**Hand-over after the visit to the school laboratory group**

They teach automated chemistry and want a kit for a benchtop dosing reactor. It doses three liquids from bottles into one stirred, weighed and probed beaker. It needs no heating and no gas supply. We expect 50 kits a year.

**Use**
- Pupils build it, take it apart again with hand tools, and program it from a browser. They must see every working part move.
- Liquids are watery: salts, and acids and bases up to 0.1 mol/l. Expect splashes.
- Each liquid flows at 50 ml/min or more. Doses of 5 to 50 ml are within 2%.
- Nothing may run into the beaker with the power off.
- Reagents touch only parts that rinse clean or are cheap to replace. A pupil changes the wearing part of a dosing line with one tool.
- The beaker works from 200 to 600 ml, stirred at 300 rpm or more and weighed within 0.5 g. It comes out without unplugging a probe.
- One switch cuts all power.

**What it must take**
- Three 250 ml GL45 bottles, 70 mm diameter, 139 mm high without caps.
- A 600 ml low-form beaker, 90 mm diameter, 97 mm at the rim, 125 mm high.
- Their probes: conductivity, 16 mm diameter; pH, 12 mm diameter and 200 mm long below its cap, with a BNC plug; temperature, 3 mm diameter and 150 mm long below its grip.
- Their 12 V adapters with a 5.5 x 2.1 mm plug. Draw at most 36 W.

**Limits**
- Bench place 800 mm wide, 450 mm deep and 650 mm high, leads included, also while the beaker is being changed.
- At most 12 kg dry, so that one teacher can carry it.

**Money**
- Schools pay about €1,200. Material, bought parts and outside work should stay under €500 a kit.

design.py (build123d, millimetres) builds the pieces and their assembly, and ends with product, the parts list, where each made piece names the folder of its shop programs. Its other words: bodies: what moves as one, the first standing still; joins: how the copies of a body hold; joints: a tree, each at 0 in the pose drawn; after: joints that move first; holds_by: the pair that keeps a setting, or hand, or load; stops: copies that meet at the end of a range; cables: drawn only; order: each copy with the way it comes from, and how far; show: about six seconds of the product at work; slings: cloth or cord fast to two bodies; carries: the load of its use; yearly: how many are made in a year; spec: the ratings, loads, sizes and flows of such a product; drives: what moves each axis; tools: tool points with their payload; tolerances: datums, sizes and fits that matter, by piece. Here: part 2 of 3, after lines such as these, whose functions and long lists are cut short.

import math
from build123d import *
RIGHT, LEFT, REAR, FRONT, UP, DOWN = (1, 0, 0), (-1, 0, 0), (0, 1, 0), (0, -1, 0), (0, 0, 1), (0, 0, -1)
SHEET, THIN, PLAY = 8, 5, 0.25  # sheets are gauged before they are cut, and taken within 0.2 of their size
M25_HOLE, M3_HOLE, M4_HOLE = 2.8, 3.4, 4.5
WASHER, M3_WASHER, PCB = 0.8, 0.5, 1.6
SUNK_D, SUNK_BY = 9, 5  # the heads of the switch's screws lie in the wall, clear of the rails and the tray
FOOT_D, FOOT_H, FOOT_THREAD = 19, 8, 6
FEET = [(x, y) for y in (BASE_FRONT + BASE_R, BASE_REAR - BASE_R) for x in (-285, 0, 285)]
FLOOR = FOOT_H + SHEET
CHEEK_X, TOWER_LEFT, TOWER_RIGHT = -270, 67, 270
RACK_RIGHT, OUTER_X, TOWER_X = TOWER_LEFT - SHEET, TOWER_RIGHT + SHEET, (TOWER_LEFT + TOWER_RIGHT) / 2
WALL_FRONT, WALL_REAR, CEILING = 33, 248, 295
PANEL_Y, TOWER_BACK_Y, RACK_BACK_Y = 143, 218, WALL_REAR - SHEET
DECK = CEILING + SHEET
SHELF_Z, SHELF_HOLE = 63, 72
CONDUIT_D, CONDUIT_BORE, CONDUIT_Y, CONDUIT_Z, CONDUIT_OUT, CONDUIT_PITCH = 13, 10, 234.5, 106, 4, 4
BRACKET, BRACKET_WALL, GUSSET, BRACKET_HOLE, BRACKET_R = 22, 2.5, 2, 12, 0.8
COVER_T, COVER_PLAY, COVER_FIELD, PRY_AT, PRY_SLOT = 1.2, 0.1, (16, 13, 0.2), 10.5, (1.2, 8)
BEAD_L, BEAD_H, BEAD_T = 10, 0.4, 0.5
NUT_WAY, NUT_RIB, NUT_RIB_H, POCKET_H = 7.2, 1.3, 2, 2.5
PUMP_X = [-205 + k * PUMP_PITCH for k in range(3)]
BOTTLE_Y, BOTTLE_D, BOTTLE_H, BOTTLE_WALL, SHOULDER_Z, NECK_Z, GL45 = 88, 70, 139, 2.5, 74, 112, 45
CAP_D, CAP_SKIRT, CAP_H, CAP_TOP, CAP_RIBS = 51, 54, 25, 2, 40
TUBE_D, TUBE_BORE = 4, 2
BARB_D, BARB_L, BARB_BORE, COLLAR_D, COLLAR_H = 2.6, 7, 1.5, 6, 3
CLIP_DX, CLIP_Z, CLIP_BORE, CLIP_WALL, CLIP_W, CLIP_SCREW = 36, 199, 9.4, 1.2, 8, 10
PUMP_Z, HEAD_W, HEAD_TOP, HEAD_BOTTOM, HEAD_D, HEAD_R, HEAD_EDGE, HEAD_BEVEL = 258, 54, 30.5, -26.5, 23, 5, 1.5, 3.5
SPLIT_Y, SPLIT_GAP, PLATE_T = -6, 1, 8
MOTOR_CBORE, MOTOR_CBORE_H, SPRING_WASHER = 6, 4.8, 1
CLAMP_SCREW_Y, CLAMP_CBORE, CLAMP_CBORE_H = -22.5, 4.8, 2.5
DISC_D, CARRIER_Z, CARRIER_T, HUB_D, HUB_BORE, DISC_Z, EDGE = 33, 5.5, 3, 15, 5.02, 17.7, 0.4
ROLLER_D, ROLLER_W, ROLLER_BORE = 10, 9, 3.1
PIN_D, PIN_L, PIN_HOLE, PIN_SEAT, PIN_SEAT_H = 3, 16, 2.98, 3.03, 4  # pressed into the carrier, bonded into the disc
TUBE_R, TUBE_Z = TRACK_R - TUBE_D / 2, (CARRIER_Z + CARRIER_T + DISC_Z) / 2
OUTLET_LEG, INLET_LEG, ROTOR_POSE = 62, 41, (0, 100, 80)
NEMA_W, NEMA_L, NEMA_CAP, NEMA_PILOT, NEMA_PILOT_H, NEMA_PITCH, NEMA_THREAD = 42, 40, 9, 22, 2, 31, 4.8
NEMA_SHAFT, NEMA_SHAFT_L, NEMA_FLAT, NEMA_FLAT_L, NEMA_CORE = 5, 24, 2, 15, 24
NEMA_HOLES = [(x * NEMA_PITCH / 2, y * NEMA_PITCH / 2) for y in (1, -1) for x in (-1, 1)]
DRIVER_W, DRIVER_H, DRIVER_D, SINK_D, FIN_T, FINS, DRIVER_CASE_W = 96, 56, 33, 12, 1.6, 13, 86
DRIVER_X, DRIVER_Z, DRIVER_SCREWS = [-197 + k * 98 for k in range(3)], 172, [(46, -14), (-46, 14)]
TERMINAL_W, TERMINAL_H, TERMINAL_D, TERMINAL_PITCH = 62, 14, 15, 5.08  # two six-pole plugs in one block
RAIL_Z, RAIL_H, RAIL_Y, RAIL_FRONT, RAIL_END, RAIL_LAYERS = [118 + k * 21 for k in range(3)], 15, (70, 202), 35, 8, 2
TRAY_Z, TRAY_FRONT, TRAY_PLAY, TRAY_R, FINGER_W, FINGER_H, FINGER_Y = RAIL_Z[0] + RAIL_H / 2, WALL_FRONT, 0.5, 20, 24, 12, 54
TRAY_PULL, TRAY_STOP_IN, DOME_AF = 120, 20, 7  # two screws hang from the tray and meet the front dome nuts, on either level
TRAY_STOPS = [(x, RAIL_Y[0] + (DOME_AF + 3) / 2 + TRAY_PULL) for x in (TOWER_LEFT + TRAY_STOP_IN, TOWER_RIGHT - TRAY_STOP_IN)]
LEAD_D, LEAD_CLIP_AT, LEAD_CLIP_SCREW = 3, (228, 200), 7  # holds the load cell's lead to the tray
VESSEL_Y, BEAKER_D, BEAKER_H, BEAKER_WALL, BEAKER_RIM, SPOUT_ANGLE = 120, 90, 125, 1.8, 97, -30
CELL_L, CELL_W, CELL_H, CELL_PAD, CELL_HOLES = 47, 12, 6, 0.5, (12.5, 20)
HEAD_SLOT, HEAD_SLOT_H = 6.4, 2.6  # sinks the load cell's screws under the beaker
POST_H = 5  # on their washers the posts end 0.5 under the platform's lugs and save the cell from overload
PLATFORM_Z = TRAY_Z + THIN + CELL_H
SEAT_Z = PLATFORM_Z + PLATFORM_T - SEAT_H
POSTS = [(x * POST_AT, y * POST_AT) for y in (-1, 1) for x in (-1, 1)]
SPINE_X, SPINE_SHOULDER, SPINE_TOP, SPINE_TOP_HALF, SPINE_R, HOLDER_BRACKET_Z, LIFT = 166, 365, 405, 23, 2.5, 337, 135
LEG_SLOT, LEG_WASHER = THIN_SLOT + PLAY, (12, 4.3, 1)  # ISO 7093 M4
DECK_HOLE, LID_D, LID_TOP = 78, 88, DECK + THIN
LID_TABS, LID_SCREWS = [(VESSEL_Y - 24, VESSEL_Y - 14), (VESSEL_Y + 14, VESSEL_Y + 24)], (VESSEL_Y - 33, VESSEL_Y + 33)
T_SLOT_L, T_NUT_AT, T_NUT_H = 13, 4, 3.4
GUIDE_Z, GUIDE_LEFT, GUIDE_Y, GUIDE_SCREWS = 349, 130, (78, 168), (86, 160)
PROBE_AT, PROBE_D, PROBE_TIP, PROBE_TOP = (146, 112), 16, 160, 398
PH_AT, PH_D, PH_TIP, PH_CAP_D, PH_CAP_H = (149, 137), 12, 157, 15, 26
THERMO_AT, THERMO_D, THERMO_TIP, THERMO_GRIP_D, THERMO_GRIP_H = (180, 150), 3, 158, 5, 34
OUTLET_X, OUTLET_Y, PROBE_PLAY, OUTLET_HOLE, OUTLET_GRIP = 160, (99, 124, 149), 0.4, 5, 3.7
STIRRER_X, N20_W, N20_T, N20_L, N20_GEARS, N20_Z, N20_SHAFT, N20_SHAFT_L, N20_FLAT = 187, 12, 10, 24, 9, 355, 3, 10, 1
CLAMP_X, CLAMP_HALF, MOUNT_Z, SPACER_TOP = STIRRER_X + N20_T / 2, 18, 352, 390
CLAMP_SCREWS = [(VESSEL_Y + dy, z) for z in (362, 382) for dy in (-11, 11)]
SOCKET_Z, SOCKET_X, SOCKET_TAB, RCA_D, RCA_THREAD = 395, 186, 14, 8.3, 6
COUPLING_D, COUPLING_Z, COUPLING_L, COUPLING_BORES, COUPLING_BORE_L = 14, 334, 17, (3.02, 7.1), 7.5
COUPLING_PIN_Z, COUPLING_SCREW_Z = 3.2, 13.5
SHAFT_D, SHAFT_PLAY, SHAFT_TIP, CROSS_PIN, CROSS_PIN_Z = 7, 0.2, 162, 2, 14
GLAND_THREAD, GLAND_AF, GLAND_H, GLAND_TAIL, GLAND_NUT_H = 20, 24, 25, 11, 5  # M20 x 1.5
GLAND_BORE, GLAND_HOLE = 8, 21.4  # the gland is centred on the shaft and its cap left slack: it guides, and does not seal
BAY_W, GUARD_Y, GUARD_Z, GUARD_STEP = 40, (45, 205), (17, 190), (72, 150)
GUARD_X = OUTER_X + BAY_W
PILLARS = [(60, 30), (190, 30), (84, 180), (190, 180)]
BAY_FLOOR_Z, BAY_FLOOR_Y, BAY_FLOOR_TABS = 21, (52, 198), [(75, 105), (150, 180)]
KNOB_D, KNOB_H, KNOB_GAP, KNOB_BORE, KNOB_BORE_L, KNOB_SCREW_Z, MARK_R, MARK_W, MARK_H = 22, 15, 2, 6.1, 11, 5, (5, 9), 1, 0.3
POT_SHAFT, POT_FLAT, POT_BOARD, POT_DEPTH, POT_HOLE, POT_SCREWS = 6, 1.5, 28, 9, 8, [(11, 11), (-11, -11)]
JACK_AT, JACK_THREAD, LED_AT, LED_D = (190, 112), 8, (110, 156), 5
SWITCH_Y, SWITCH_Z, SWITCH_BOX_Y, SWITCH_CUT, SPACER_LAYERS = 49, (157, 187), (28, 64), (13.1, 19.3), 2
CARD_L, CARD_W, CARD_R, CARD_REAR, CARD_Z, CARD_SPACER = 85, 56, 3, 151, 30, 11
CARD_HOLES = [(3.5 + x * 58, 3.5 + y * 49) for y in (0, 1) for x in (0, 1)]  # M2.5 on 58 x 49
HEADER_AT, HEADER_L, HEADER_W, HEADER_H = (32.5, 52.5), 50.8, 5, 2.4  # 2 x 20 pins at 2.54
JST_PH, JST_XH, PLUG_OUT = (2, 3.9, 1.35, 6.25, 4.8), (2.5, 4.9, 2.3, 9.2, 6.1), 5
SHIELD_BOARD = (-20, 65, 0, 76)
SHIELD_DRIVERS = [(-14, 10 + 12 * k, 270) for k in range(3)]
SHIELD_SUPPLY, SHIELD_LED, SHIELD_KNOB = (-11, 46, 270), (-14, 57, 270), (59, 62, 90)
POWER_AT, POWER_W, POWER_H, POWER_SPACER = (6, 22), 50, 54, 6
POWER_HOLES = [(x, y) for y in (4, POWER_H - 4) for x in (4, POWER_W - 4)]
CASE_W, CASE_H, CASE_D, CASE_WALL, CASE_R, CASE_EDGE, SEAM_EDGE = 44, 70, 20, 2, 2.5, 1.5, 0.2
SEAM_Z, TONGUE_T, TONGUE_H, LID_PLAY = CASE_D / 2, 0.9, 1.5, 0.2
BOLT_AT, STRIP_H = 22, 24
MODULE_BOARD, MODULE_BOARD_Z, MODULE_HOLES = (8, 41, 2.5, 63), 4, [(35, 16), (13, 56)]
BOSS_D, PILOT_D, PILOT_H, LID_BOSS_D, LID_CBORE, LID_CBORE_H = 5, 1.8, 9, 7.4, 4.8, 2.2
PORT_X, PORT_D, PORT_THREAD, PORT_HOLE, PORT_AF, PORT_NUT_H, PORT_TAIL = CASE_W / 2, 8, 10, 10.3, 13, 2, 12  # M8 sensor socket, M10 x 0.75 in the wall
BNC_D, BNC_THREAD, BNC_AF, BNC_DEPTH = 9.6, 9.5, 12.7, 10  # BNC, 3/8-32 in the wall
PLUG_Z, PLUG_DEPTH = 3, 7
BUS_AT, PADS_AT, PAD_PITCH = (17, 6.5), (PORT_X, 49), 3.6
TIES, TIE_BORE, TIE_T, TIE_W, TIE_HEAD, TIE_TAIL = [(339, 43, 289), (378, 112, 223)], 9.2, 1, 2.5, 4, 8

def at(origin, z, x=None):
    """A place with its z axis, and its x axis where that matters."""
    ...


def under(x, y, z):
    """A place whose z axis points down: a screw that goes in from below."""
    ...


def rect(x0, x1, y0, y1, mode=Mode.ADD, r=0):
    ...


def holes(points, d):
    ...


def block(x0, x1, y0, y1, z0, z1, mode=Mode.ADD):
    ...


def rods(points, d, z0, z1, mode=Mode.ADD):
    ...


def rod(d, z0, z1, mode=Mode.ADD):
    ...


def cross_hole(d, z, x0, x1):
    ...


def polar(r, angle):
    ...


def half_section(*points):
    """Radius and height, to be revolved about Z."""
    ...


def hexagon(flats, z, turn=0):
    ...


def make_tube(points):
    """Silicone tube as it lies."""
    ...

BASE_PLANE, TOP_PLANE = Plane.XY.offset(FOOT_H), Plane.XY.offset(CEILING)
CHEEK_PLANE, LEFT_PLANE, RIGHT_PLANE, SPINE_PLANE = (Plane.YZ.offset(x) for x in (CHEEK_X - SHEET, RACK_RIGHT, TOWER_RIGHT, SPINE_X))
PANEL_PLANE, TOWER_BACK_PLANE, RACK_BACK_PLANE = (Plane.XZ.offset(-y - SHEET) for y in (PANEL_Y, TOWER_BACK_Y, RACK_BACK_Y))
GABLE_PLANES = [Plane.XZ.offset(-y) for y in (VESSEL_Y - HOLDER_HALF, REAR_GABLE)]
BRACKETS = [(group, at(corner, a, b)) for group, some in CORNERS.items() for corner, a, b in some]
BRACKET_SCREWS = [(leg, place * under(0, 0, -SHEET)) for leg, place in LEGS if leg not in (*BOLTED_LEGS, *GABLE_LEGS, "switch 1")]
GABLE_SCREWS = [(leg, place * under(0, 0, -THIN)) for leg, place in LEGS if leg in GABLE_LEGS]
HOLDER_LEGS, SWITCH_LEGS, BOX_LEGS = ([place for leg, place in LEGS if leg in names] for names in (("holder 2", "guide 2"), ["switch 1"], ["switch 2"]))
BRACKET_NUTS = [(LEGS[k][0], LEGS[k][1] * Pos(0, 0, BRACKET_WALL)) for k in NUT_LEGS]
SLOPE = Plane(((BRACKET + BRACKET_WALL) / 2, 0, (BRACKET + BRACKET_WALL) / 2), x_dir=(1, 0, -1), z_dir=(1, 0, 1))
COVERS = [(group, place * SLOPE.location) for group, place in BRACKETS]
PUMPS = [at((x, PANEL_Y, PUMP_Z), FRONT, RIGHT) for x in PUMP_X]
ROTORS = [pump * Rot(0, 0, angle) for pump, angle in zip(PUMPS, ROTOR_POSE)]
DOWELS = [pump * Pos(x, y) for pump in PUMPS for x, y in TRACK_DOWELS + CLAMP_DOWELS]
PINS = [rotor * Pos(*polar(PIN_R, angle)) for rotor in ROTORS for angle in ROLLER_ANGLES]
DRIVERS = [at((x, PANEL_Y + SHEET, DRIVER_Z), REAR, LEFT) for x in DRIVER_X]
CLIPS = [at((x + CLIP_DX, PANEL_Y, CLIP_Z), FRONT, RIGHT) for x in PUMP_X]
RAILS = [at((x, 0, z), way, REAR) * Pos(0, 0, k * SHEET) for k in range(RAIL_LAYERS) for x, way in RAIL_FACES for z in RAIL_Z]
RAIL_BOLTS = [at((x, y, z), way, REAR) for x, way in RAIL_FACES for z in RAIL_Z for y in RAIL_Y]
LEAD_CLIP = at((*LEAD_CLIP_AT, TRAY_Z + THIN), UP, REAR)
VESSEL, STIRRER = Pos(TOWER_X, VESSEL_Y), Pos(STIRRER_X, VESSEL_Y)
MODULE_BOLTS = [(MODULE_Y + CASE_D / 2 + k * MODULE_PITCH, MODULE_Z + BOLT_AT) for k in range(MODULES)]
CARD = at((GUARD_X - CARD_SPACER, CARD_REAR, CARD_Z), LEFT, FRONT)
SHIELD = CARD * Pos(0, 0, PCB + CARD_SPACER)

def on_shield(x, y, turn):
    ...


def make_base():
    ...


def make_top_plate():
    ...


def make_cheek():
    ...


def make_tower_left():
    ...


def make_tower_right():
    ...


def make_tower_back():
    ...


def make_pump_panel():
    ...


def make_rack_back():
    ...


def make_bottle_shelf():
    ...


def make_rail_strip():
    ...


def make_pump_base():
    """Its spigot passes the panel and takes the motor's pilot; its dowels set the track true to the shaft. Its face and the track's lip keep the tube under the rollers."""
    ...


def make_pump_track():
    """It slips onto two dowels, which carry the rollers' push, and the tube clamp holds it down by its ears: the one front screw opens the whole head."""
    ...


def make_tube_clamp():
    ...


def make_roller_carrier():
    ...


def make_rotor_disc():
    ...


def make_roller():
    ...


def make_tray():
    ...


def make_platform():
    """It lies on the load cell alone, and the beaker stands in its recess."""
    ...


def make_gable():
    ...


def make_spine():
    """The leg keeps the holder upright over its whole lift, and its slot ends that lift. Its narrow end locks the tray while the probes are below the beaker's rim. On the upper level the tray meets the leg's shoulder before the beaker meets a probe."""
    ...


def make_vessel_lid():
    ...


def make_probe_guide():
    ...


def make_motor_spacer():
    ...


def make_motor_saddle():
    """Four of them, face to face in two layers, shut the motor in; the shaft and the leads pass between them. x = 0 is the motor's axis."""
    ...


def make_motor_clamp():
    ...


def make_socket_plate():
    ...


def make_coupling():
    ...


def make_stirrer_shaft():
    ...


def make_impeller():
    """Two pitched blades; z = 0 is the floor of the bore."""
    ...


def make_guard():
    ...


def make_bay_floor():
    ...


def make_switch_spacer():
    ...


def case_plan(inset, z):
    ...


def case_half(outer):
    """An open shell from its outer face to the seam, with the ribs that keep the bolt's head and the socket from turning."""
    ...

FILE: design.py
def case_openings():
    """The probe's socket, the bolt and the bus socket all pass the wall at the seam."""
    pitch, ends, *_ = JST_PH
    half = (4 * pitch + ends) / 2 + 2 * LID_PLAY
    with Locations((PORT_X, CASE_H - CASE_WALL / 2, SEAM_Z)):
        Cylinder(PORT_HOLE / 2, CASE_WALL, rotation=(90, 0, 0), mode=Mode.SUBTRACT)
    with Locations((0, BOLT_AT)):
        cross_hole(M4_HOLE, SEAM_Z, 0, CASE_WALL)
    block(BUS_AT[0] - half, BUS_AT[0] + half, 0, CASE_WALL, MODULE_BOARD_Z + PCB - 2 * LID_PLAY, SEAM_Z + TONGUE_H + LID_PLAY, Mode.SUBTRACT)


def make_module_case():
    board_top = MODULE_BOARD_Z + PCB
    with BuildPart() as part:
        add(case_half(CASE_D))
        extrude(case_plan(CASE_WALL - TONGUE_T - LID_PLAY, SEAM_Z), TONGUE_H + LID_PLAY, mode=Mode.SUBTRACT)
        rods(MODULE_HOLES, BOSS_D, board_top, CASE_D - CASE_WALL)
        rods(MODULE_HOLES, PILOT_D, board_top, board_top + PILOT_H, Mode.SUBTRACT)
        case_openings()
    return part.part


def make_module_lid():
    with BuildPart() as part:
        add(case_half(0))
        with BuildSketch(Plane.XY.offset(SEAM_Z)):
            for inset, mode in ((CASE_WALL - TONGUE_T, Mode.ADD), (CASE_WALL, Mode.SUBTRACT)):
                rect(inset, CASE_W - inset, inset, CASE_H - inset, mode, CASE_R - inset)
        extrude(amount=TONGUE_H)
        rods(MODULE_HOLES, LID_BOSS_D, CASE_WALL, MODULE_BOARD_Z)
        rods(MODULE_HOLES, LID_CBORE, 0, LID_CBORE_H, Mode.SUBTRACT)
        rods(MODULE_HOLES, 2.6, 0, MODULE_BOARD_Z, Mode.SUBTRACT)
        case_openings()
    return part.part


def make_board(x0, x1, y0, y1, r, points, d):
    with BuildPart() as part:
        with BuildSketch():
            rect(x0, x1, y0, y1, r=r)
            holes(points, d)
        extrude(amount=PCB)
    return part.part


def make_module_board():
    return make_board(*MODULE_BOARD, 1, MODULE_HOLES, 2.7)


def make_conductivity_board():
    return make_board(*MODULE_BOARD, 1, MODULE_HOLES, 2.7)


def make_scale_board():
    return make_board(*MODULE_BOARD, 1, MODULE_HOLES, 2.7)


def make_ph_board():
    return make_board(*MODULE_BOARD, 1, MODULE_HOLES, 2.7)


def make_expansion_board():
    return make_board(*SHIELD_BOARD, CARD_R, CARD_HOLES, 2.7)


def make_power_board():
    return make_board(0, POWER_W, 0, POWER_H, 2, POWER_HOLES, 3.2)


# ---------------------------------------------------------------- Bought parts

def make_bracket():
    """One leg lies on z = 0, the other against x = 0. Each has a pocket for a nut, and the cap keeps both nuts in their pockets."""
    inner = BRACKET / 2 - GUSSET
    with BuildPart() as part:
        with BuildSketch(Plane.XZ):
            Polygon((0, 0), (BRACKET, 0), (BRACKET, BRACKET_WALL), (BRACKET_WALL, BRACKET), (0, BRACKET), align=None)
        extrude(amount=BRACKET / 2, both=True)
        fillet(part.edges().filter_by(Axis.Y, reverse=True), BRACKET_R)
        block(BRACKET_WALL, BRACKET, -inner, inner, BRACKET_WALL, BRACKET, Mode.SUBTRACT)
        for leg in (Plane.XY, Plane((0, 0, 0), x_dir=UP, z_dir=RIGHT)):
            with BuildSketch(leg.offset(BRACKET_WALL)):
                with Locations((BRACKET_HOLE, 0)):
                    RegularPolygon(NUT_WAY / 2 + NUT_RIB, 6, major_radius=False)
                    RegularPolygon(NUT_WAY / 2, 6, major_radius=False, mode=Mode.SUBTRACT)
            extrude(amount=POCKET_H)
            with Locations(leg.location):
                rods([(BRACKET_HOLE, 0)], M4_HOLE, 0, BRACKET_WALL, Mode.SUBTRACT)
        with BuildSketch(SLOPE.offset(BEAD_T - COVER_T)):
            Rectangle(BEAD_L + 4 * COVER_PLAY, 2 * (inner + BEAD_H + COVER_PLAY))
        extrude(amount=-BEAD_T - COVER_PLAY, mode=Mode.SUBTRACT)
    return part.part


def make_bracket_cap():
    """z = 0 is its outer face. A bead on each side snaps into the bracket."""
    half, side = (BRACKET - BRACKET_WALL) / math.sqrt(2), BRACKET / 2 - GUSSET
    with BuildPart() as part:
        with BuildSketch(Plane.XZ):
            Polygon((-half, 0), (COVER_T - half, -COVER_T), (half - COVER_T, -COVER_T), (half, 0), align=None)
        extrude(amount=side - COVER_PLAY, both=True)
        block(-BEAD_L / 2, BEAD_L / 2, -side - BEAD_H, side + BEAD_H, -COVER_T, BEAD_T - COVER_T)
        with BuildSketch():
            Rectangle(*COVER_FIELD[:2])
        extrude(amount=-COVER_FIELD[2], mode=Mode.SUBTRACT)
        with BuildSketch():
            with Locations((-PRY_AT, 0), (PRY_AT, 0)):
                Rectangle(*PRY_SLOT)
        extrude(amount=-COVER_T, mode=Mode.SUBTRACT)
    return part.part


def make_knob():
    with BuildPart() as part:
        rod(KNOB_D, 0, KNOB_H)
        chamfer(part.edges().filter_by(GeomType.CIRCLE), 2 * EDGE)
        rod(KNOB_BORE, 0, KNOB_BORE_L, Mode.SUBTRACT)  # 6 mm potentiometer shaft
        cross_hole(3, KNOB_SCREW_Z, 0, KNOB_D)  # M3 set screw
        with BuildSketch(Plane.XY.offset(KNOB_H)):
            with Locations((0, sum(MARK_R) / 2)):
                SlotCenterToCenter(MARK_R[1] - MARK_R[0], MARK_W, rotation=90)
        extrude(amount=-MARK_H, mode=Mode.SUBTRACT)
    return part.part


def make_pan_screw(d, length):
    head, height = {2.2: (4.2, 1.8), 3: (5.6, 2.4), 4: (8, 3.1)}[d]
    with BuildPart() as part:
        revolve(half_section((0, -length), (0.38 * d, -length), (d / 2, 0.12 * d - length), (d / 2, 0), (head / 2, 0), (head / 2, 0.45 * height),
                             (0.3 * head, height), (0, height)), Axis.Z)
        for x, y in ((0.26 * head, 0.06 * head), (0.06 * head, 0.26 * head)):
            block(-x, x, -y, y, 0.45 * height, height, Mode.SUBTRACT)
    return part.part


def make_cap_screw(d, length):
    head, key = {2.5: (4.5, 2), 3: (5.5, 2.5), 4: (7, 3)}[d]
    with BuildPart() as part:
        rod(d, -length, 0)
        rod(head, 0, d)
        extrude(hexagon(key, 0.45 * d), d, mode=Mode.SUBTRACT)
    return part.part


def make_hex_bolt(length):
    with BuildPart() as part:
        rod(4, -length, 0)
        extrude(hexagon(7, 0), 2.8)
    return part.part


def make_set_screw(length):
    with BuildPart() as part:
        revolve(half_section((0, -length), (1.15, -length), (1.5, 0.35 - length), (1.5, 0), (0, 0)), Axis.Z)
        extrude(hexagon(1.5, -2), 2, mode=Mode.SUBTRACT)
    return part.part


def make_nut(d, flats, height):
    """A nut, or a pillar that is tapped through."""
    with BuildPart() as part:
        extrude(hexagon(flats, 0), height)
        rod(d, 0, height, Mode.SUBTRACT)
    return part.part


def make_dome_nut():
    with BuildPart() as part:
        rod(6.6, 3.2, 8)
        fillet(part.edges().sort_by(Axis.Z)[-1], 3.1)
        extrude(hexagon(DOME_AF, 0), 3.2)
        rod(4, 0, 4.8, Mode.SUBTRACT)
    return part.part


def make_wing_nut():
    with BuildPart() as part:
        revolve(half_section((0, 0), (4, 0), (3.2, 5.2), (0, 5.2)), Axis.Z)
        with BuildSketch(Plane.XZ):
            Polygon((3, 1.8), (3.7, 1.8), (7.6, 4.8), (10, 9.2), (6.8, 10.4), (3, 5.2), align=None)
            mirror(about=Plane.YZ)
        extrude(amount=0.8, both=True)
        rod(4, 0, 5.2, Mode.SUBTRACT)
    return part.part


def make_sleeve(d, bore, length):
    """A washer or a spacer."""
    with BuildPart() as part:
        rod(d, 0, length)
        rod(bore, 0, length, Mode.SUBTRACT)
    return part.part


def make_dowel(d, length):
    with BuildPart() as part:
        rod(d, 0, length)
        chamfer(part.edges().filter_by(GeomType.CIRCLE), d / 10)
    return part.part


def make_foot():
    with BuildPart() as part:
        Cone(FOOT_D / 2 - 1.5, FOOT_D / 2, FOOT_H, align=(Align.CENTER, Align.CENTER, Align.MIN))
        fillet(part.edges().filter_by(GeomType.CIRCLE).sort_by(Axis.Z)[0], 2.5)
        rod(4, FOOT_H - FOOT_THREAD, FOOT_H, Mode.SUBTRACT)
    return part.part


def make_bottle():
    with BuildPart() as part:
        for wall, floor, mode in ((0, 0, Mode.ADD), (BOTTLE_WALL, 3, Mode.SUBTRACT)):
            r, neck, heel = BOTTLE_D / 2 - wall, 20 - wall, 8 - wall
            with BuildSketch(Plane.XZ):
                with BuildLine():
                    Line((0, floor), (r - heel, floor))
                    RadiusArc((r - heel, floor), (r, floor + heel), -heel)
                    Line((r, floor + heel), (r, SHOULDER_Z))
                    Bezier((r, SHOULDER_Z), (r, SHOULDER_Z + 20), (neck, NECK_Z - 10), (neck, NECK_Z))
                    if wall:
                        Polyline((neck, NECK_Z), (neck, BOTTLE_H), (0, BOTTLE_H), (0, floor))
                    else:
                        Polyline((neck, NECK_Z), (GL45 / 2, NECK_Z + 5), (GL45 / 2, BOTTLE_H), (0, BOTTLE_H), (0, floor))
                make_face()
            revolve(axis=Axis.Z, mode=mode)
    return part.part


def make_bottle_cap():
    top, skirt = CAP_D / 2, CAP_SKIRT / 2
    with BuildPart() as part:
        revolve(half_section((0, 0), (skirt, 0), (skirt, 3), (top + 0.7, 4), (top + 0.7, CAP_H - 1.2), (top - 0.5, CAP_H), (0, CAP_H)), Axis.Z)
        rods([polar(top + 1.1, k * 360 / CAP_RIBS) for k in range(CAP_RIBS)], 2.4, 4.5, CAP_H, Mode.SUBTRACT)
        rod(GL45, 0, CAP_H - CAP_TOP, Mode.SUBTRACT)
        rod(TUBE_D, 0, CAP_H, Mode.SUBTRACT)
        rods([(0, 10)], 1, 0, CAP_H, Mode.SUBTRACT)  # vent
    return part.part


def make_beaker():
    with BuildPart() as part:
        for wall, mode in ((0, Mode.ADD), (BEAKER_WALL, Mode.SUBTRACT)):
            r, rim, heel = BEAKER_D / 2 - wall, BEAKER_RIM / 2 - wall, 7 - wall
            with BuildSketch(Plane.XZ):
                with BuildLine():
                    Line((0, wall), (r - heel, wall))
                    RadiusArc((r - heel, wall), (r, wall + heel), -heel)
                    Line((r, wall + heel), (r, BEAKER_H - 9))
                    TangentArc((r, BEAKER_H - 9), (rim, BEAKER_H), tangent=(0, 1))
                    Polyline((rim, BEAKER_H), (0, BEAKER_H), (0, wall))
                make_face()
            bowl = revolve(axis=Axis.Z, mode=Mode.PRIVATE)
            for z, reach, d in ((BEAKER_H - 22, BEAKER_D / 2 - 7, 10), (BEAKER_H, BEAKER_D / 2 + 3, 18)):
                with BuildSketch(Plane.XY.offset(z)):
                    with Locations(polar(reach, SPOUT_ANGLE)):
                        Circle(d / 2 - wall)
            add(bowl + loft(mode=Mode.PRIVATE), mode=mode)
    return part.part


def make_stepper():
    with BuildPart() as part:
        for z0, z1, corner in ((-NEMA_L, NEMA_CAP - NEMA_L, 4), (NEMA_CAP - NEMA_L, -NEMA_CAP, 6), (-NEMA_CAP, 0, 4)):
            with BuildSketch(Plane.XY.offset(z0)) as section:
                Rectangle(NEMA_W, NEMA_W)
                chamfer(section.vertices(), corner)
            extrude(amount=z1 - z0)
        rod(NEMA_PILOT - 0.04, 0, NEMA_PILOT_H)
        block(NEMA_W / 2, NEMA_W / 2 + 5, -8, 8, 1 - NEMA_L, NEMA_CAP - NEMA_L, Mode.ADD)  # six-pin socket
        rod(NEMA_CORE + 0.4, NEMA_CAP - NEMA_L - 0.2, 0.2 - NEMA_CAP, Mode.SUBTRACT)
        rod(NEMA_SHAFT + 0.05, -NEMA_L, NEMA_PILOT_H, Mode.SUBTRACT)
        rods(NEMA_HOLES, 3, -NEMA_THREAD, 0, Mode.SUBTRACT)
    return part.part


def make_stepper_rotor():
    with BuildPart() as part:
        rod(NEMA_SHAFT, 1 - NEMA_L, NEMA_SHAFT_L)
        chamfer(part.edges().sort_by(Axis.Z)[-1], EDGE)
        rod(NEMA_CORE, NEMA_CAP - NEMA_L, -NEMA_CAP)
        block(NEMA_FLAT, NEMA_SHAFT, -NEMA_SHAFT, NEMA_SHAFT, NEMA_SHAFT_L - NEMA_FLAT_L, NEMA_SHAFT_L, Mode.SUBTRACT)
    return part.part


def make_driver():
    with BuildPart() as part:
        block(-DRIVER_W / 2, DRIVER_W / 2, -DRIVER_H / 2, DRIVER_H / 2, SINK_D - 3, SINK_D)
        with GridLocations(0, (DRIVER_H - FIN_T) / (FINS - 1), 1, FINS):
            Box(DRIVER_W, FIN_T, SINK_D, align=(Align.CENTER, Align.CENTER, Align.MIN))
        block(-DRIVER_CASE_W / 2, DRIVER_CASE_W / 2, -DRIVER_H / 2, DRIVER_H / 2, SINK_D, DRIVER_D)
        with BuildSketch():
            with Locations(*[(x + math.copysign(2, x), y) for x, y in DRIVER_SCREWS]):  # open slots in the heat sink's flanges
                SlotCenterToCenter(4, M3_HOLE)
        extrude(amount=SINK_D, mode=Mode.SUBTRACT)
    return part.part


TERMINAL_Z = (SINK_D + DRIVER_D) / 2


def make_driver_terminals():
    with BuildPart() as part:
        block(-TERMINAL_W / 2, TERMINAL_W / 2, DRIVER_H / 2, DRIVER_H / 2 + TERMINAL_H, TERMINAL_Z - TERMINAL_D / 2, TERMINAL_Z + TERMINAL_D / 2)
        block(-TERMINAL_W / 2, TERMINAL_W / 2, DRIVER_H / 2, DRIVER_H / 2 + 5, 0, TERMINAL_Z - TERMINAL_D / 2 + 3, Mode.SUBTRACT)
        rods([((k - 5.5) * TERMINAL_PITCH, DRIVER_H / 2 + TERMINAL_H - 5) for k in range(12)], 3.4, TERMINAL_Z + TERMINAL_D / 2 - 2, DRIVER_D, Mode.SUBTRACT)
    return part.part


def make_pump_tube():
    # Drawn round all along; the rollers shut it and the clamp's slots narrow it
    with BuildPart() as part:
        with BuildLine(Plane.XY.offset(TUBE_Z)) as path:
            Line((TUBE_R, -INLET_LEG), (TUBE_R, 0))
            CenterArc((0, 0), TUBE_R, 0, 180)
            Line((-TUBE_R, 0), (-TUBE_R, -OUTLET_LEG))
        with BuildSketch(Plane((TUBE_R, -INLET_LEG, TUBE_Z), z_dir=REAR)):
            Circle(TUBE_D / 2)
            Circle(TUBE_BORE / 2, mode=Mode.SUBTRACT)
        sweep(path=path.wire())
    return part.part


def make_joiner():
    """z = 0 is the top of its collar."""
    bore, barb, stem, collar = BARB_BORE / 2, BARB_D / 2, TUBE_BORE / 2 + 0.1, COLLAR_D / 2
    upper = [(collar, 0), (stem, 0), (stem, BARB_L / 2), (barb, BARB_L / 2), (TUBE_BORE / 2, BARB_L), (bore, BARB_L)]
    with BuildPart() as part:
        revolve(half_section(*upper, *[(r, -COLLAR_H - z) for r, z in reversed(upper)]), Axis.Z)
    return part.part


CLIP_MIDDLE = CLIP_BORE / 2 + CLIP_WALL


def make_clip(bore, screw):
    middle = bore / 2 + CLIP_WALL
    with BuildPart() as part:
        with BuildSketch(Plane.YZ):
            with Locations((0, middle)):
                Circle(middle)
            rect(0, screw + CLIP_W / 2, 0, 2 * CLIP_WALL)
            holes([(0, middle)], bore)
        extrude(amount=CLIP_W / 2, both=True)
        rods([(0, screw)], M3_HOLE, 0, 2 * CLIP_WALL, Mode.SUBTRACT)
    return part.part


def make_cable_tie():
    r = TIE_BORE / 2 + TIE_T
    with BuildPart() as part:
        rod(2 * r, -TIE_W / 2, TIE_W / 2)
        block(r - TIE_T, r + TIE_HEAD - TIE_T, -TIE_HEAD / 2, TIE_HEAD / 2, -TIE_HEAD / 2, TIE_HEAD / 2)
        block(r, r + TIE_TAIL, -TIE_T / 2, TIE_T / 2, -TIE_W / 2, TIE_W / 2)
        rod(TIE_BORE, -TIE_HEAD, TIE_HEAD, Mode.SUBTRACT)
    return part.part


CONDUIT_L = OUTER_X - RACK_RIGHT + 2 * CONDUIT_OUT


def make_conduit():
    r, plain = CONDUIT_D / 2, CONDUIT_OUT + SHEET + 2
    ribs = [(r - deep, z + dz) for z in range(plain, CONDUIT_L - plain, CONDUIT_PITCH) for deep, dz in ((0, 0), (0.8, CONDUIT_PITCH / 2))]
    with BuildPart() as part:
        revolve(half_section((CONDUIT_BORE / 2, 0), (r, 0), *ribs, (r, ribs[-1][1] + CONDUIT_PITCH / 2), (r, CONDUIT_L), (CONDUIT_BORE / 2, CONDUIT_L)), Axis.Z)
    return part.part


def make_load_cell():
    inner = CELL_HOLES[0] - 3.5
    with BuildPart() as part:
        block(-CELL_L / 2, CELL_L / 2, -CELL_W / 2, CELL_W / 2, CELL_PAD, CELL_H - CELL_PAD)
        block(inner, CELL_L / 2, -CELL_W / 2, CELL_W / 2, 0, CELL_PAD)
        block(-CELL_L / 2, -inner, -CELL_W / 2, CELL_W / 2, CELL_H - CELL_PAD, CELL_H)
        rods([(s * x, 0) for x in CELL_HOLES for s in (-1, 1)], 3, 0, CELL_H, Mode.SUBTRACT)
    return part.part


def make_gear_motor():
    """N20; z = 0 is the gearbox's face, the motor stands on it."""
    with BuildPart() as part:
        block(-N20_T / 2, N20_T / 2, -N20_W / 2, N20_W / 2, 0, N20_GEARS)
        with BuildSketch(Plane.XY.offset(N20_GEARS)):
            Circle(N20_W / 2 - 0.1)
            Rectangle(N20_T, N20_W, mode=Mode.INTERSECT)
        extrude(amount=N20_L - N20_GEARS)
        rod(4, -0.7, 0)
        rod(N20_SHAFT + 0.05, -0.7, N20_GEARS - 2, Mode.SUBTRACT)
    return part.part


def make_gear_motor_shaft():
    with BuildPart() as part:
        rod(N20_SHAFT, -N20_SHAFT_L, N20_GEARS - 2.1)
        chamfer(part.edges().sort_by(Axis.Z)[0], 0.3)
        block(N20_FLAT, N20_SHAFT, -N20_SHAFT, N20_SHAFT, -N20_SHAFT_L, -2, Mode.SUBTRACT)
    return part.part


def make_gland():
    with BuildPart() as part:
        revolve(half_section((0, -GLAND_TAIL), (GLAND_THREAD / 2, -GLAND_TAIL), (GLAND_THREAD / 2, 8), (GLAND_AF / 2 - 0.2, 8), (GLAND_AF / 2 - 0.2, GLAND_H - 4),
                             (GLAND_AF / 2 - 1.5, GLAND_H - 1.5), (GLAND_AF / 2 - 4, GLAND_H), (0, GLAND_H)), Axis.Z)
        extrude(hexagon(GLAND_AF, 0, 30), 5)
        extrude(hexagon(GLAND_AF, 9, 30), 10)
        rod(GLAND_BORE, -GLAND_TAIL, GLAND_H, Mode.SUBTRACT)
    return part.part


def make_conductivity_probe():
    length, r = PROBE_TOP - PROBE_TIP, PROBE_D / 2
    with BuildPart() as part:
        revolve(half_section((0, 0), (r - 1, 0), (r, 1), (r, length - 40), (5.5, length - 36), (6.2, length - 22), (5, length - 14), (2.5, length), (0, length)), Axis.Z)
    return part.part


def make_ph_electrode():
    """z = 0 is the underside of its cap."""
    with BuildPart() as part:
        rod(PH_D, PH_TIP - GUIDE_Z - SHEET, 0)
        fillet(part.edges().sort_by(Axis.Z)[0], 5)
        revolve(half_section((0, 0), (PH_CAP_D / 2, 0), (PH_CAP_D / 2, PH_CAP_H / 2), (2.5, PH_CAP_H), (0, PH_CAP_H)), Axis.Z)
    return part.part


def make_temperature_probe():
    with BuildPart() as part:
        rod(THERMO_D, THERMO_TIP - LID_TOP, 0)
        fillet(part.edges().sort_by(Axis.Z)[0], 1)
        rod(THERMO_GRIP_D, 0, THERMO_GRIP_H)
    return part.part


def make_rca_socket():
    with BuildPart() as part:
        revolve(half_section((0, -14), (1, -14), (1, -9), (RCA_THREAD / 2, -9), (RCA_THREAD / 2, 0), (4.8, 0), (4.8, 1.5), (RCA_D / 2, 1.5), (RCA_D / 2, 11), (0, 11)), Axis.Z)
    return part.part


def make_plug(bore, depth, d, body, boot):
    """A moulded plug with a ribbed boot; z = 0 is its mouth."""
    ribs = [(d / 2 - 2 - k * 0.25 - deep, body + 1 + (k + dz) * (boot - 1) / 6) for k in range(6) for deep, dz in ((0, 0), (0, 0.5), (0.6, 0.75))]
    with BuildPart() as part:
        revolve(half_section((0, depth), (bore / 2, depth), (bore / 2, 0), (d / 2 - 0.5, 0), (d / 2, 2), (d / 2, body - 3), *ribs, (2, body + boot), (0, body + boot)), Axis.Z)
    return part.part


ELBOW_H, ELBOW_REACH, BLUE_PLUG_H, TERMINAL_PLUG_H = 11, 17, 30, 17


def make_angled_plug():
    with BuildPart() as part:
        rod(13, 0, ELBOW_H)
        fillet(part.edges().sort_by(Axis.Z)[-1], 2)
        with Locations((6, 0, ELBOW_H - 3.5)):
            Cylinder(2.6, 6, rotation=(0, 90, 0))
        rod(PORT_D, 0, PLUG_DEPTH, Mode.SUBTRACT)
    return part.part


def make_elbow_plug():
    with BuildPart() as part:
        with BuildSketch():
            with Locations((ELBOW_REACH / 2, 0)):
                SlotCenterToCenter(ELBOW_REACH, 12)
        extrude(amount=ELBOW_H - 2)
        rods([(ELBOW_REACH, 0)], 10.5, 0, BLUE_PLUG_H - 8)
        with Locations((ELBOW_REACH, 0, BLUE_PLUG_H - 4)):
            Cone(4, 2.5, 8)
        rod(14, 0, BNC_DEPTH + 2)
        rod(BNC_D, 0, BNC_DEPTH, Mode.SUBTRACT)
    return part.part


def make_terminal_plug():
    with BuildPart() as part:
        block(-6, 6, -5.5, 5.5, 0, TERMINAL_PLUG_H)
        chamfer(part.edges().group_by(Axis.Z)[-1].filter_by(Axis.X), 2.5)
        rod(PORT_D, 0, PLUG_DEPTH, Mode.SUBTRACT)
    return part.part


def make_probe_socket():
    """z = 0 is the top of the case; its hexagon lies inside, between the ribs, and its nut outside."""
    with BuildPart() as part:
        rod(6, -PORT_TAIL, 0)
        extrude(hexagon(PORT_AF, -CASE_WALL), -3)
        rod(PORT_THREAD, -CASE_WALL, PLUG_Z)
        rod(PORT_D, PLUG_Z, PLUG_Z + PLUG_DEPTH)
        rod(PORT_D - 2, PLUG_Z, PLUG_Z + PLUG_DEPTH, Mode.SUBTRACT)
    return part.part


def make_ph_socket():
    """z = 0 is the top of the case; its hexagon lies outside, and its nut inside, between the ribs."""
    # Drawn without its two bayonet studs
    with BuildPart() as part:
        rod(6, -PORT_TAIL, 0)
        rod(BNC_THREAD, -6, 0)
        extrude(hexagon(BNC_AF, 0), PORT_NUT_H)
        rod(BNC_D, PORT_NUT_H, PLUG_Z + BNC_DEPTH)
        rod(BNC_D - 1.3, PLUG_Z + 2, PLUG_Z + BNC_DEPTH, Mode.SUBTRACT)
    return part.part


def make_board_socket(poles, series):
    """Its origin is the middle of its pins on the board, and it opens toward -y."""
    # One piece for the socket and its lead's sleeved plug
    pitch, ends, behind, before, height = series
    half = ((poles - 1) * pitch + ends) / 2
    with BuildPart() as part:
        block(-half, half, -before, behind, 0, height)
        block(0.4 - half, half - 0.4, -before - PLUG_OUT, -before, 0.3, height - 0.3)
    return part.part


USB_AT, USB_W, USB_H = 30, 14.5, 13


def make_header(z0, z1):
    # The strip without its 40 pins
    with BuildPart() as part:
        with Locations((*HEADER_AT, (z0 + z1) / 2)):
            Box(HEADER_L, HEADER_W, z1 - z0)
    return part.part


def make_computer():
    with BuildPart() as part:
        add(make_board(0, CARD_L, 0, CARD_W, CARD_R, CARD_HOLES, 2.7))
        add(make_header(PCB, PCB + HEADER_H))
        block(22, 37, 24, 39, PCB, PCB + 2)  # processor
        block(42, 52, 24, 38, PCB, PCB + 1)  # memory
        block(7, 18, 34, 46, PCB, PCB + 1.6)  # radio
        block(CARD_L - 13, CARD_L + 1, 3, 12, PCB, PCB + 10)  # supply socket
    return part.part


def make_usb_port():
    with BuildPart() as part:
        block(CARD_L - 15, CARD_L + 2, USB_AT - USB_W / 2, USB_AT + USB_W / 2, PCB, PCB + USB_H)
        fillet(part.edges().filter_by(Axis.X), 1.5)
        block(CARD_L - 8, CARD_L + 2, USB_AT - USB_W / 2 + 1, USB_AT + USB_W / 2 - 1, PCB + 1, PCB + USB_H - 1, Mode.SUBTRACT)
    return part.part


def make_potentiometer():
    """On its own small board with two pillars; z = 0 is the front of the knob plate."""
    back = -THIN - POT_DEPTH
    with BuildPart() as part:
        block(-POT_BOARD / 2, POT_BOARD / 2, -POT_BOARD / 2, POT_BOARD / 2, back - PCB, back)
        rod(16, back, -THIN - 1)
        rod(7, back, 0)
        rods(POT_SCREWS, 5.4, back, -THIN)
        rods(POT_SCREWS, 3, back + 1, -THIN, Mode.SUBTRACT)
        rod(POT_SHAFT + 0.05, back + 2, 0, Mode.SUBTRACT)
    return part.part


def make_potentiometer_shaft():
    with BuildPart() as part:
        rod(POT_SHAFT, 2.05 - THIN - POT_DEPTH, KNOB_GAP + KNOB_BORE_L - 1)
        block(POT_FLAT, POT_SHAFT, -POT_SHAFT, POT_SHAFT, KNOB_GAP + 1, KNOB_H, Mode.SUBTRACT)
    return part.part


def make_rocker_switch():
    with BuildPart() as part:
        block(-3.9, 3.9, -2.4, 2.4, -17.1, -11)
        block(-9.5, 9.5, -6.35, 6.35, -11, 0)
        block(-10.5, 10.5, -7.5, 7.5, 0, 2)
        with BuildSketch(Plane.XZ):
            Polygon((-8.2, 2), (8.2, 2), (8.2, 5.1), (0, 3.1), (-8.2, 2.6), align=None)
        extrude(amount=5, both=True)
    return part.part


def make_jack():
    with BuildPart() as part:
        revolve(half_section((0, -13), (3.25, -13), (3.25, -8), (4, -8), (4, 0), (5, 0), (5, 2), (2.8, 2), (2.8, -7), (1, -7), (1, 0), (0, 0)), Axis.Z)
    return part.part


def make_led():
    with BuildPart() as part:
        rod(LED_D, 1, 8.6)
        fillet(part.edges().sort_by(Axis.Z)[-1], 2.4)
        rod(5.8, 0, 1)
        block(-1.5, 1.5, -0.25, 0.25, -4, 0)
    return part.part


# ---------------------------------------------------------------- Tubes

LEG_Y, OUTLET_Z, INLET_Z = PANEL_Y - TUBE_Z, PUMP_Z - OUTLET_LEG - COLLAR_H, PUMP_Z - INLET_LEG - COLLAR_H
CAP_Z = FLOOR + BOTTLE_H + CAP_TOP
SUCTION = [(TUBE_R, LEG_Y, INLET_Z, DOWN), (TUBE_R, LEG_Y, INLET_Z - BARB_L - 1, DOWN), (12, 112, 181), (0, BOTTLE_Y, CAP_Z + 1, DOWN), (0, BOTTLE_Y, FLOOR + 7, DOWN)]


def from_pump(k):
    x = PUMP_X[k]
    return [(x - TUBE_R, LEG_Y, OUTLET_Z, DOWN), (x - TUBE_R, LEG_Y, 176, DOWN), (x - 3, 131, 159, RIGHT), (x + 16, 133, 179)]


def through_clip(k, seat):
    """The three seats in a clip: top, rear, front."""
    dy, dz = polar(2.5, (90, -30, 210)[seat])
    return [(PUMP_X[k] + CLIP_DX + s * (CLIP_W / 2 + 1), PANEL_Y - CLIP_MIDDLE + dy, CLIP_Z + dz, RIGHT) for s in (-1, 1)]


def into_vessel(k):
    return [(OUTLET_X, OUTLET_Y[k], z, DOWN) for z in (GUIDE_Z + SHEET + 6, CEILING)]


DELIVERY = [
    [*from_pump(0), *through_clip(0, 0), *through_clip(1, 0), (-22, 137, 197), *through_clip(2, 0), (53, 119, 203, FRONT), (53, 84, 213), (50, 66, 255, UP),
     (46, 67, 292), (32, 72, 335), (29, 80, 372), (45, 90, 404), (80, 97, 415), (120, 99, 406), (149, 99, 387), *into_vessel(0), (156, 102, 232)],
    [*from_pump(1), *through_clip(1, 1), (-30, 140, 184), (-2, 140, 148), (22, 128, 124), (40, 98, 146), (43, 77, 200), (43, 75, 255, UP),
     (41, 76, 292), (31, 82, 330), (29, 92, 360), (50, 110, 390), (95, 122, 400), (138, 124, 392), *into_vessel(1), (168, 126, 244)],
    [*from_pump(2), *through_clip(2, 2), (47, 122, 197, FRONT), (47, 98, 206), (47, 85, 250, UP),
     (44, 86, 290), (35, 93, 322), (32, 106, 346), (48, 126, 359), (101, 146, 378), (145, 149, 398, RIGHT), (OUTLET_X, OUTLET_Y[2], 383, DOWN), *into_vessel(2), (160, 148, 240)],
]


def make_suction_tube():
    return make_tube(SUCTION)


def make_delivery_tube(k):
    return make_tube(DELIVERY[k])


# ---------------------------------------------------------------- Fasteners' places: z points the way each comes from

FOOT_SCREWS = [Pos(x, y, FLOOR) for x, y in FEET]
MOTOR_WASHERS = [pump * Pos(x, y, PLATE_T - MOTOR_CBORE_H) for pump in PUMPS for x, y in NEMA_HOLES]
MOTOR_SCREWS = [place * Pos(0, 0, SPRING_WASHER) for place in MOTOR_WASHERS]
CLAMP_BOLTS = [pump * Pos(0, CLAMP_SCREW_Y, HEAD_D - CLAMP_CBORE_H) for pump in PUMPS]
ROTOR_SCREWS = [rotor * at((NEMA_FLAT + 5, 0, TUBE_Z), RIGHT) for rotor in ROTORS]
JOINERS = [Pos(x + dx, LEG_Y, z + COLLAR_H) for x in PUMP_X for dx, z in ((TUBE_R, INLET_Z), (-TUBE_R, OUTLET_Z))]
DRIVER_BOLTS = [driver * under(x, y, -SHEET) for driver in DRIVERS for x, y in DRIVER_SCREWS]
DRIVER_NUTS = [driver * Pos(x, y, SINK_D) * Rot(0, 0, 90) for driver in DRIVERS for x, y in DRIVER_SCREWS]
CLIP_BOLTS = [clip * Pos(0, CLIP_SCREW, 2 * CLIP_WALL) for clip in CLIPS]
CLIP_NUTS = [clip * under(0, CLIP_SCREW, -SHEET) for clip in CLIPS]
RAIL_SCREWS = [bolt * under(0, 0, -SHEET - 2 * WASHER) for bolt in RAIL_BOLTS]
# A second washer under the head keeps the screw's tip 1.2 short of the dome nut's floor
RAIL_WASHERS = [bolt * place for place in (under(0, 0, -SHEET), Pos(0, 0, RAIL_LAYERS * SHEET), under(0, 0, -SHEET - WASHER)) for bolt in RAIL_BOLTS]
DOME_NUTS = [bolt * Pos(0, 0, RAIL_LAYERS * SHEET + WASHER) * Rot(0, 0, 30) for bolt in RAIL_BOLTS]
TRAY_SCREWS = [VESSEL * under(x, y, TRAY_Z) for x, y in POSTS + [(x, 0) for x in CELL_HOLES]]

PLATFORM_SCREWS = [VESSEL * Pos(-x, 0, SEAT_Z - HEAD_SLOT_H) for x in CELL_HOLES]
POST_WASHERS = [VESSEL * Pos(x, y, TRAY_Z + THIN) for x, y in POSTS]
STOP_SCREWS = [Pos(x, y, TRAY_Z + THIN) for x, y in TRAY_STOPS]
STOP_NUTS = [under(x, y, TRAY_Z) for x, y in TRAY_STOPS]
T_SCREWS = [at((SPINE_X + SHEET / 2, y, DECK), DOWN, RIGHT) for y in LID_SCREWS] + [at((SPINE_X + SHEET, y, GUIDE_Z + SHEET / 2), RIGHT, UP) for y in GUIDE_SCREWS]
T_NUTS = [screw * under(0, 0, -t - T_NUT_AT) for screw, t in zip(T_SCREWS, (THIN, THIN, SHEET, SHEET))]
SADDLES = [at((x + (side[1] < 0) * THIN, VESSEL_Y, 0), (side[1], 0, 0), side) for x in (STIRRER_X - THIN, STIRRER_X) for side in (REAR, FRONT)]
MOTOR_CLAMP_SCREWS = [at((CLAMP_X + THIN, y, z), RIGHT, UP) for y, z in CLAMP_SCREWS]
MOTOR_CLAMP_NUTS = [at((SPINE_X, y, z), LEFT, UP) for y, z in CLAMP_SCREWS]
COUPLING_BOLT = STIRRER * at((N20_FLAT + 5, 0, COUPLING_Z + COUPLING_SCREW_Z), RIGHT)
HOLDER_WASHERS = [leg * under(0, 0, -t) for leg, t in zip(HOLDER_LEGS, (THIN, SHEET))]
MODULE_WASHERS = [at((TOWER_RIGHT, y, z), LEFT, UP) for y, z in MODULE_BOLTS]
PILLAR_SCREWS = [at((x, y, z), way) for x, way in ((TOWER_RIGHT, LEFT), (GUARD_X + THIN, RIGHT)) for y, z in PILLARS]
CARD_SPACERS = [board * Pos(x, y, -CARD_SPACER) for board in (CARD, SHIELD) for x, y in CARD_HOLES]
SWITCH_SPACERS = [leg * Pos(0, 0, -k * SHEET) for k in range(SPACER_LAYERS, 0, -1) for leg in SWITCH_LEGS]
SWITCH_SCREWS = [leg * under(0, 0, SUNK_BY - (SPACER_LAYERS + 1) * SHEET) for leg in SWITCH_LEGS]
JACK, LED = at((GUARD_X + THIN, *JACK_AT), RIGHT), at((GUARD_X - 1, *LED_AT), RIGHT)
RCA = Pos(SOCKET_X, VESSEL_Y, SOCKET_Z + THIN)

if __name__ == "__main__":
    bracket, bracket_cap, rail_strip, gable, saddle, switch_spacer = make_bracket(), make_bracket_cap(), make_rail_strip(), make_gable(), make_motor_saddle(), make_switch_spacer()
    pump_base, pump_track, tube_clamp, carrier, disc, roller = make_pump_base(), make_pump_track(), make_tube_clamp(), make_roller_carrier(), make_rotor_disc(), make_roller()
    stepper, stepper_rotor, driver, terminals = make_stepper(), make_stepper_rotor(), make_driver(), make_driver_terminals()
    bottle, cap, pump_tube, suction_tube, joiner, clip, foot = make_bottle(), make_bottle_cap(), make_pump_tube(), make_suction_tube(), make_joiner(), make_clip(CLIP_BORE, CLIP_SCREW), make_foot()
    case, case_lid, module_board, probe_socket, bus_socket = make_module_case(), make_module_lid(), make_module_board(), make_probe_socket(), make_board_socket(5, JST_PH)
    m4x12, m4x16, m4x30, m3x6, m3x10, m3x14, m3x20, m3x25, m3x35 = (make_pan_screw(d, length) for d, lengths in ((4, (12, 16, 30)), (3, (6, 10, 14, 20, 25, 35))) for length in lengths)
    card_screw, case_screw, motor_screw, clamp_screw = make_cap_screw(2.5, 35), make_pan_screw(2.2, 9.5), make_cap_screw(3, 16), make_cap_screw(2.5, 20)
    m4_nut, m3_nut, m25_nut, dome_nut, wing_nut, washer = make_nut(4, 7, 3.2), make_nut(3, 5.5, 2.4), make_nut(2.5, 5, 2), make_dome_nut(), make_wing_nut(), make_sleeve(9, 4.3, WASHER)
    pin, set_screw, box_screw, holder_bolt, module_bolt = make_dowel(PIN_D, PIN_L), make_set_screw(5), make_cap_screw(4, 10), make_hex_bolt(16), make_hex_bolt(25)
    pillar, stop_post, card_spacer, power_spacer = make_nut(3, 5.5, BAY_W), make_nut(3, 5.5, POST_H), make_sleeve(5, 2.7, CARD_SPACER), make_sleeve(6, 3.2, POWER_SPACER)
    black_plug, spring_washer, post_washer = make_plug(PORT_D, PLUG_DEPTH, 11, 18, 14), make_sleeve(5.6, 3.1, SPRING_WASHER), make_sleeve(7, 3.2, M3_WASHER)
    m4x25, tie, probe_nut, driver_socket = make_pan_screw(4, 25), make_cable_tie(), make_nut(PORT_THREAD, PORT_AF, PORT_NUT_H), make_board_socket(4, JST_PH)

    assembly = Compound(children=[
        BASE_PLANE.location * make_base(),  # Base-1
        TOP_PLANE.location * make_top_plate(),  # Top plate-1
        CHEEK_PLANE.location * make_cheek(),  # Cheek-1
        LEFT_PLANE.location * make_tower_left(),  # Tower left-1
        RIGHT_PLANE.location * make_tower_right(),  # Tower right-1
        TOWER_BACK_PLANE.location * make_tower_back(),  # Tower back-1
        PANEL_PLANE.location * make_pump_panel(),  # Pump panel-1
        RACK_BACK_PLANE.location * make_rack_back(),  # Rack back-1
        Pos(0, 0, SHELF_Z) * make_bottle_shelf(),  # Bottle shelf-1
        *[Pos(x, y) * foot for x, y in FEET],  # Foot
        *[place * m4x12 for place in FOOT_SCREWS],  # Foot screw
        *[place * bracket for _, place in BRACKETS],  # Bracket
        *[place * bracket_cap for _, place in COVERS],  # Bracket cap
        *[place * m4x16 for _, place in BRACKET_SCREWS],  # Bracket screw
        *[place * m4x12 for _, place in GABLE_SCREWS],  # Gable screw
        *[place * m4_nut for _, place in BRACKET_NUTS],  # Bracket nut
        *[place * rail_strip for place in RAILS],  # Rail strip
        *[place * m4x30 for place in RAIL_SCREWS],  # Rail screw
        *[place * washer for place in RAIL_WASHERS],  # Rail washer
        *[place * dome_nut for place in DOME_NUTS],  # Dome nut
        at((RACK_RIGHT - CONDUIT_OUT, CONDUIT_Y, CONDUIT_Z), RIGHT) * make_conduit(),  # Conduit-1

        *[pump * Pos(0, 0, -SHEET) * stepper for pump in PUMPS],  # Pump motor
        *[rotor * Pos(0, 0, -SHEET) * stepper_rotor for rotor in ROTORS],  # Pump motor rotor
        *[pump * pump_base for pump in PUMPS],  # Pump base
        *[pump * pump_track for pump in PUMPS],  # Pump track
        *[pump * tube_clamp for pump in PUMPS],  # Tube clamp
        *[place * spring_washer for place in MOTOR_WASHERS],  # Motor washer
        *[place * motor_screw for place in MOTOR_SCREWS],  # Motor screw
        *[place * pin for place in DOWELS],  # Pump dowel
        *[place * clamp_screw for place in CLAMP_BOLTS],  # Clamp screw
        *[rotor * Pos(0, 0, CARRIER_Z) * carrier for rotor in ROTORS],  # Roller carrier
        *[rotor * Pos(0, 0, DISC_Z) * disc for rotor in ROTORS],  # Rotor disc
        *[place * set_screw for place in ROTOR_SCREWS],  # Rotor set screw
        *[place * Pos(0, 0, CARRIER_Z) * pin for place in PINS],  # Roller pin
        *[place * Pos(0, 0, TUBE_Z - ROLLER_W / 2) * roller for place in PINS],  # Roller
        *[place * driver for place in DRIVERS],  # Stepper driver
        *[place * terminals for place in DRIVERS],  # Driver terminals
        *[place * m3x25 for place in DRIVER_BOLTS],  # Driver screw
        *[place * m3_nut for place in DRIVER_NUTS],  # Driver nut

        *[Pos(x, BOTTLE_Y, FLOOR) * bottle for x in PUMP_X],  # Bottle
        *[Pos(x, BOTTLE_Y, CAP_Z - CAP_H) * cap for x in PUMP_X],  # Bottle cap
        *[pump * pump_tube for pump in PUMPS],  # Pump tube
        *[place * joiner for place in JOINERS],  # Tube joiner
        *[Pos(x, 0) * suction_tube for x in PUMP_X],  # Suction tube
        make_delivery_tube(0),  # Left delivery tube-1
        make_delivery_tube(1),  # Middle delivery tube-1
        make_delivery_tube(2),  # Right delivery tube-1
        *[place * clip for place in CLIPS],  # Tube clip
        *[place * m3x14 for place in CLIP_BOLTS],  # Clip screw
        *[place * m3_nut for place in CLIP_NUTS],  # Clip nut

        VESSEL * Pos(0, 0, TRAY_Z) * make_tray(),  # Tray-1
        VESSEL * Pos(0, 0, TRAY_Z + THIN) * make_load_cell(),  # Load cell-1
        VESSEL * Pos(0, 0, PLATFORM_Z) * make_platform(),  # Platform-1
        *[place * post_washer for place in POST_WASHERS],  # Post washer
        *[place * Pos(0, 0, M3_WASHER) * stop_post for place in POST_WASHERS],  # Overload post
        *[place * m3x10 for place in TRAY_SCREWS],  # Tray screw
        *[place * m3x6 for place in PLATFORM_SCREWS],  # Platform screw
        *[place * m3x14 for place in STOP_SCREWS],  # Tray stop screw
        *[place * m3_nut for place in STOP_NUTS],  # Tray stop nut
        LEAD_CLIP * make_clip(LEAD_D, LEAD_CLIP_SCREW),  # Lead clip-1
        LEAD_CLIP * Pos(0, LEAD_CLIP_SCREW, 2 * CLIP_WALL) * m3x10,  # Lead clip screw-1
        LEAD_CLIP * under(0, LEAD_CLIP_SCREW, -THIN) * m3_nut,  # Lead clip nut-1
        VESSEL * Pos(0, 0, SEAT_Z) * make_beaker(),  # Beaker-1

        *[plane.location * Pos(TOWER_X, DECK) * gable for plane in GABLE_PLANES],  # Gable
        SPINE_PLANE.location * make_spine(),  # Spine-1
        Pos(0, 0, DECK) * make_vessel_lid(),  # Vessel lid-1
        Pos(0, 0, GUIDE_Z) * make_probe_guide(),  # Probe guide-1
        *[place * m4x16 for place in T_SCREWS],  # Holder screw
        *[place * m4_nut for place in T_NUTS],  # Holder nut
        *[leg * Pos(0, 0, BRACKET_WALL) * holder_bolt for leg in HOLDER_LEGS],  # Holder bolt
        HOLDER_WASHERS[0] * washer,  # Holder washer-1
        HOLDER_WASHERS[1] * make_sleeve(*LEG_WASHER),  # Leg washer-1
        *[place * Pos(0, 0, t) * wing_nut for place, t in zip(HOLDER_WASHERS, (WASHER, LEG_WASHER[2]))],  # Holder wing nut
        Pos(*PROBE_AT, PROBE_TIP) * make_conductivity_probe(),  # Conductivity probe-1
        at((PROBE_AT[0] - PROBE_D / 2 - 10, PROBE_AT[1], GUIDE_Z + SHEET / 2), LEFT) * m3x10,  # Probe screw-1
        Pos(*PH_AT, GUIDE_Z + SHEET) * make_ph_electrode(),  # pH electrode-1
        Pos(*THERMO_AT, LID_TOP) * make_temperature_probe(),  # Temperature probe-1
        Plane.YZ.offset(SPINE_X + SHEET).location * make_motor_spacer(),  # Motor spacer-1
        *[place * saddle for place in SADDLES],  # Motor saddle
        Plane.YZ.offset(CLAMP_X).location * make_motor_clamp(),  # Motor clamp-1
        *[place * m3x35 for place in MOTOR_CLAMP_SCREWS],  # Motor clamp screw
        *[place * m3_nut for place in MOTOR_CLAMP_NUTS],  # Motor clamp nut
        Pos(0, 0, SOCKET_Z) * make_socket_plate(),  # Socket plate-1
        RCA * make_rca_socket(),  # Stirrer socket-1
        RCA * under(0, 0, -THIN) * Rot(0, 0, 30) * make_nut(RCA_THREAD, 10, 3),  # Socket nut-1
        RCA * Pos(0, 0, 4) * make_plug(RCA_D, 7, 12.5, 20, 15),  # Stirrer plug-1
        STIRRER * Pos(0, 0, N20_Z) * make_gear_motor(),  # Stirrer motor-1
        STIRRER * Pos(0, 0, N20_Z) * make_gear_motor_shaft(),  # Stirrer motor shaft-1
        STIRRER * Pos(0, 0, COUPLING_Z) * make_coupling(),  # Coupling-1
        COUPLING_BOLT * set_screw,  # Coupling set screw-1
        STIRRER * at((-COUPLING_D / 2, 0, COUPLING_Z + COUPLING_PIN_Z), RIGHT) * make_sleeve(CROSS_PIN + 0.02, 1.2, COUPLING_D),  # Coupling pin-1
        STIRRER * Pos(0, 0, SHAFT_TIP) * make_stirrer_shaft(),  # Stirrer shaft-1
        STIRRER * Pos(0, 0, SHAFT_TIP) * make_impeller(),  # Impeller-1
        STIRRER * at((-5, 0, SHAFT_TIP + CROSS_PIN_Z), RIGHT) * make_sleeve(CROSS_PIN + 0.02, 1.2, 10),  # Impeller pin-1
        STIRRER * Pos(0, 0, LID_TOP) * make_gland(),  # Shaft gland-1
        STIRRER * under(0, 0, DECK) * Rot(0, 0, 30) * make_nut(GLAND_THREAD, GLAND_AF, GLAND_NUT_H),  # Gland nut-1

        Plane.YZ.offset(GUARD_X).location * make_guard(),  # Guard-1
        Pos(0, 0, BAY_FLOOR_Z) * make_bay_floor(),  # Bay floor-1
        *[at((OUTER_X, y, z), RIGHT, REAR) * pillar for y, z in PILLARS],  # Guard pillar
        *[place * m3x14 for place in PILLAR_SCREWS],  # Pillar screw
        CARD * make_computer(),  # Computer-1
        CARD * make_usb_port(),  # Computer port-1
        SHIELD * make_expansion_board(),  # Expansion board-1
        SHIELD * make_header(HEADER_H - CARD_SPACER, 0),  # Header socket-1
        *[on_shield(*spot) * driver_socket for spot in SHIELD_DRIVERS],  # Driver socket
        on_shield(*SHIELD_SUPPLY) * make_board_socket(2, JST_XH),  # Supply socket-1
        on_shield(*SHIELD_KNOB) * make_board_socket(3, JST_PH),  # Knob socket-1
        on_shield(*SHIELD_LED) * make_board_socket(2, JST_PH),  # LED socket-1
        *[place * card_spacer for place in CARD_SPACERS],  # Card spacer
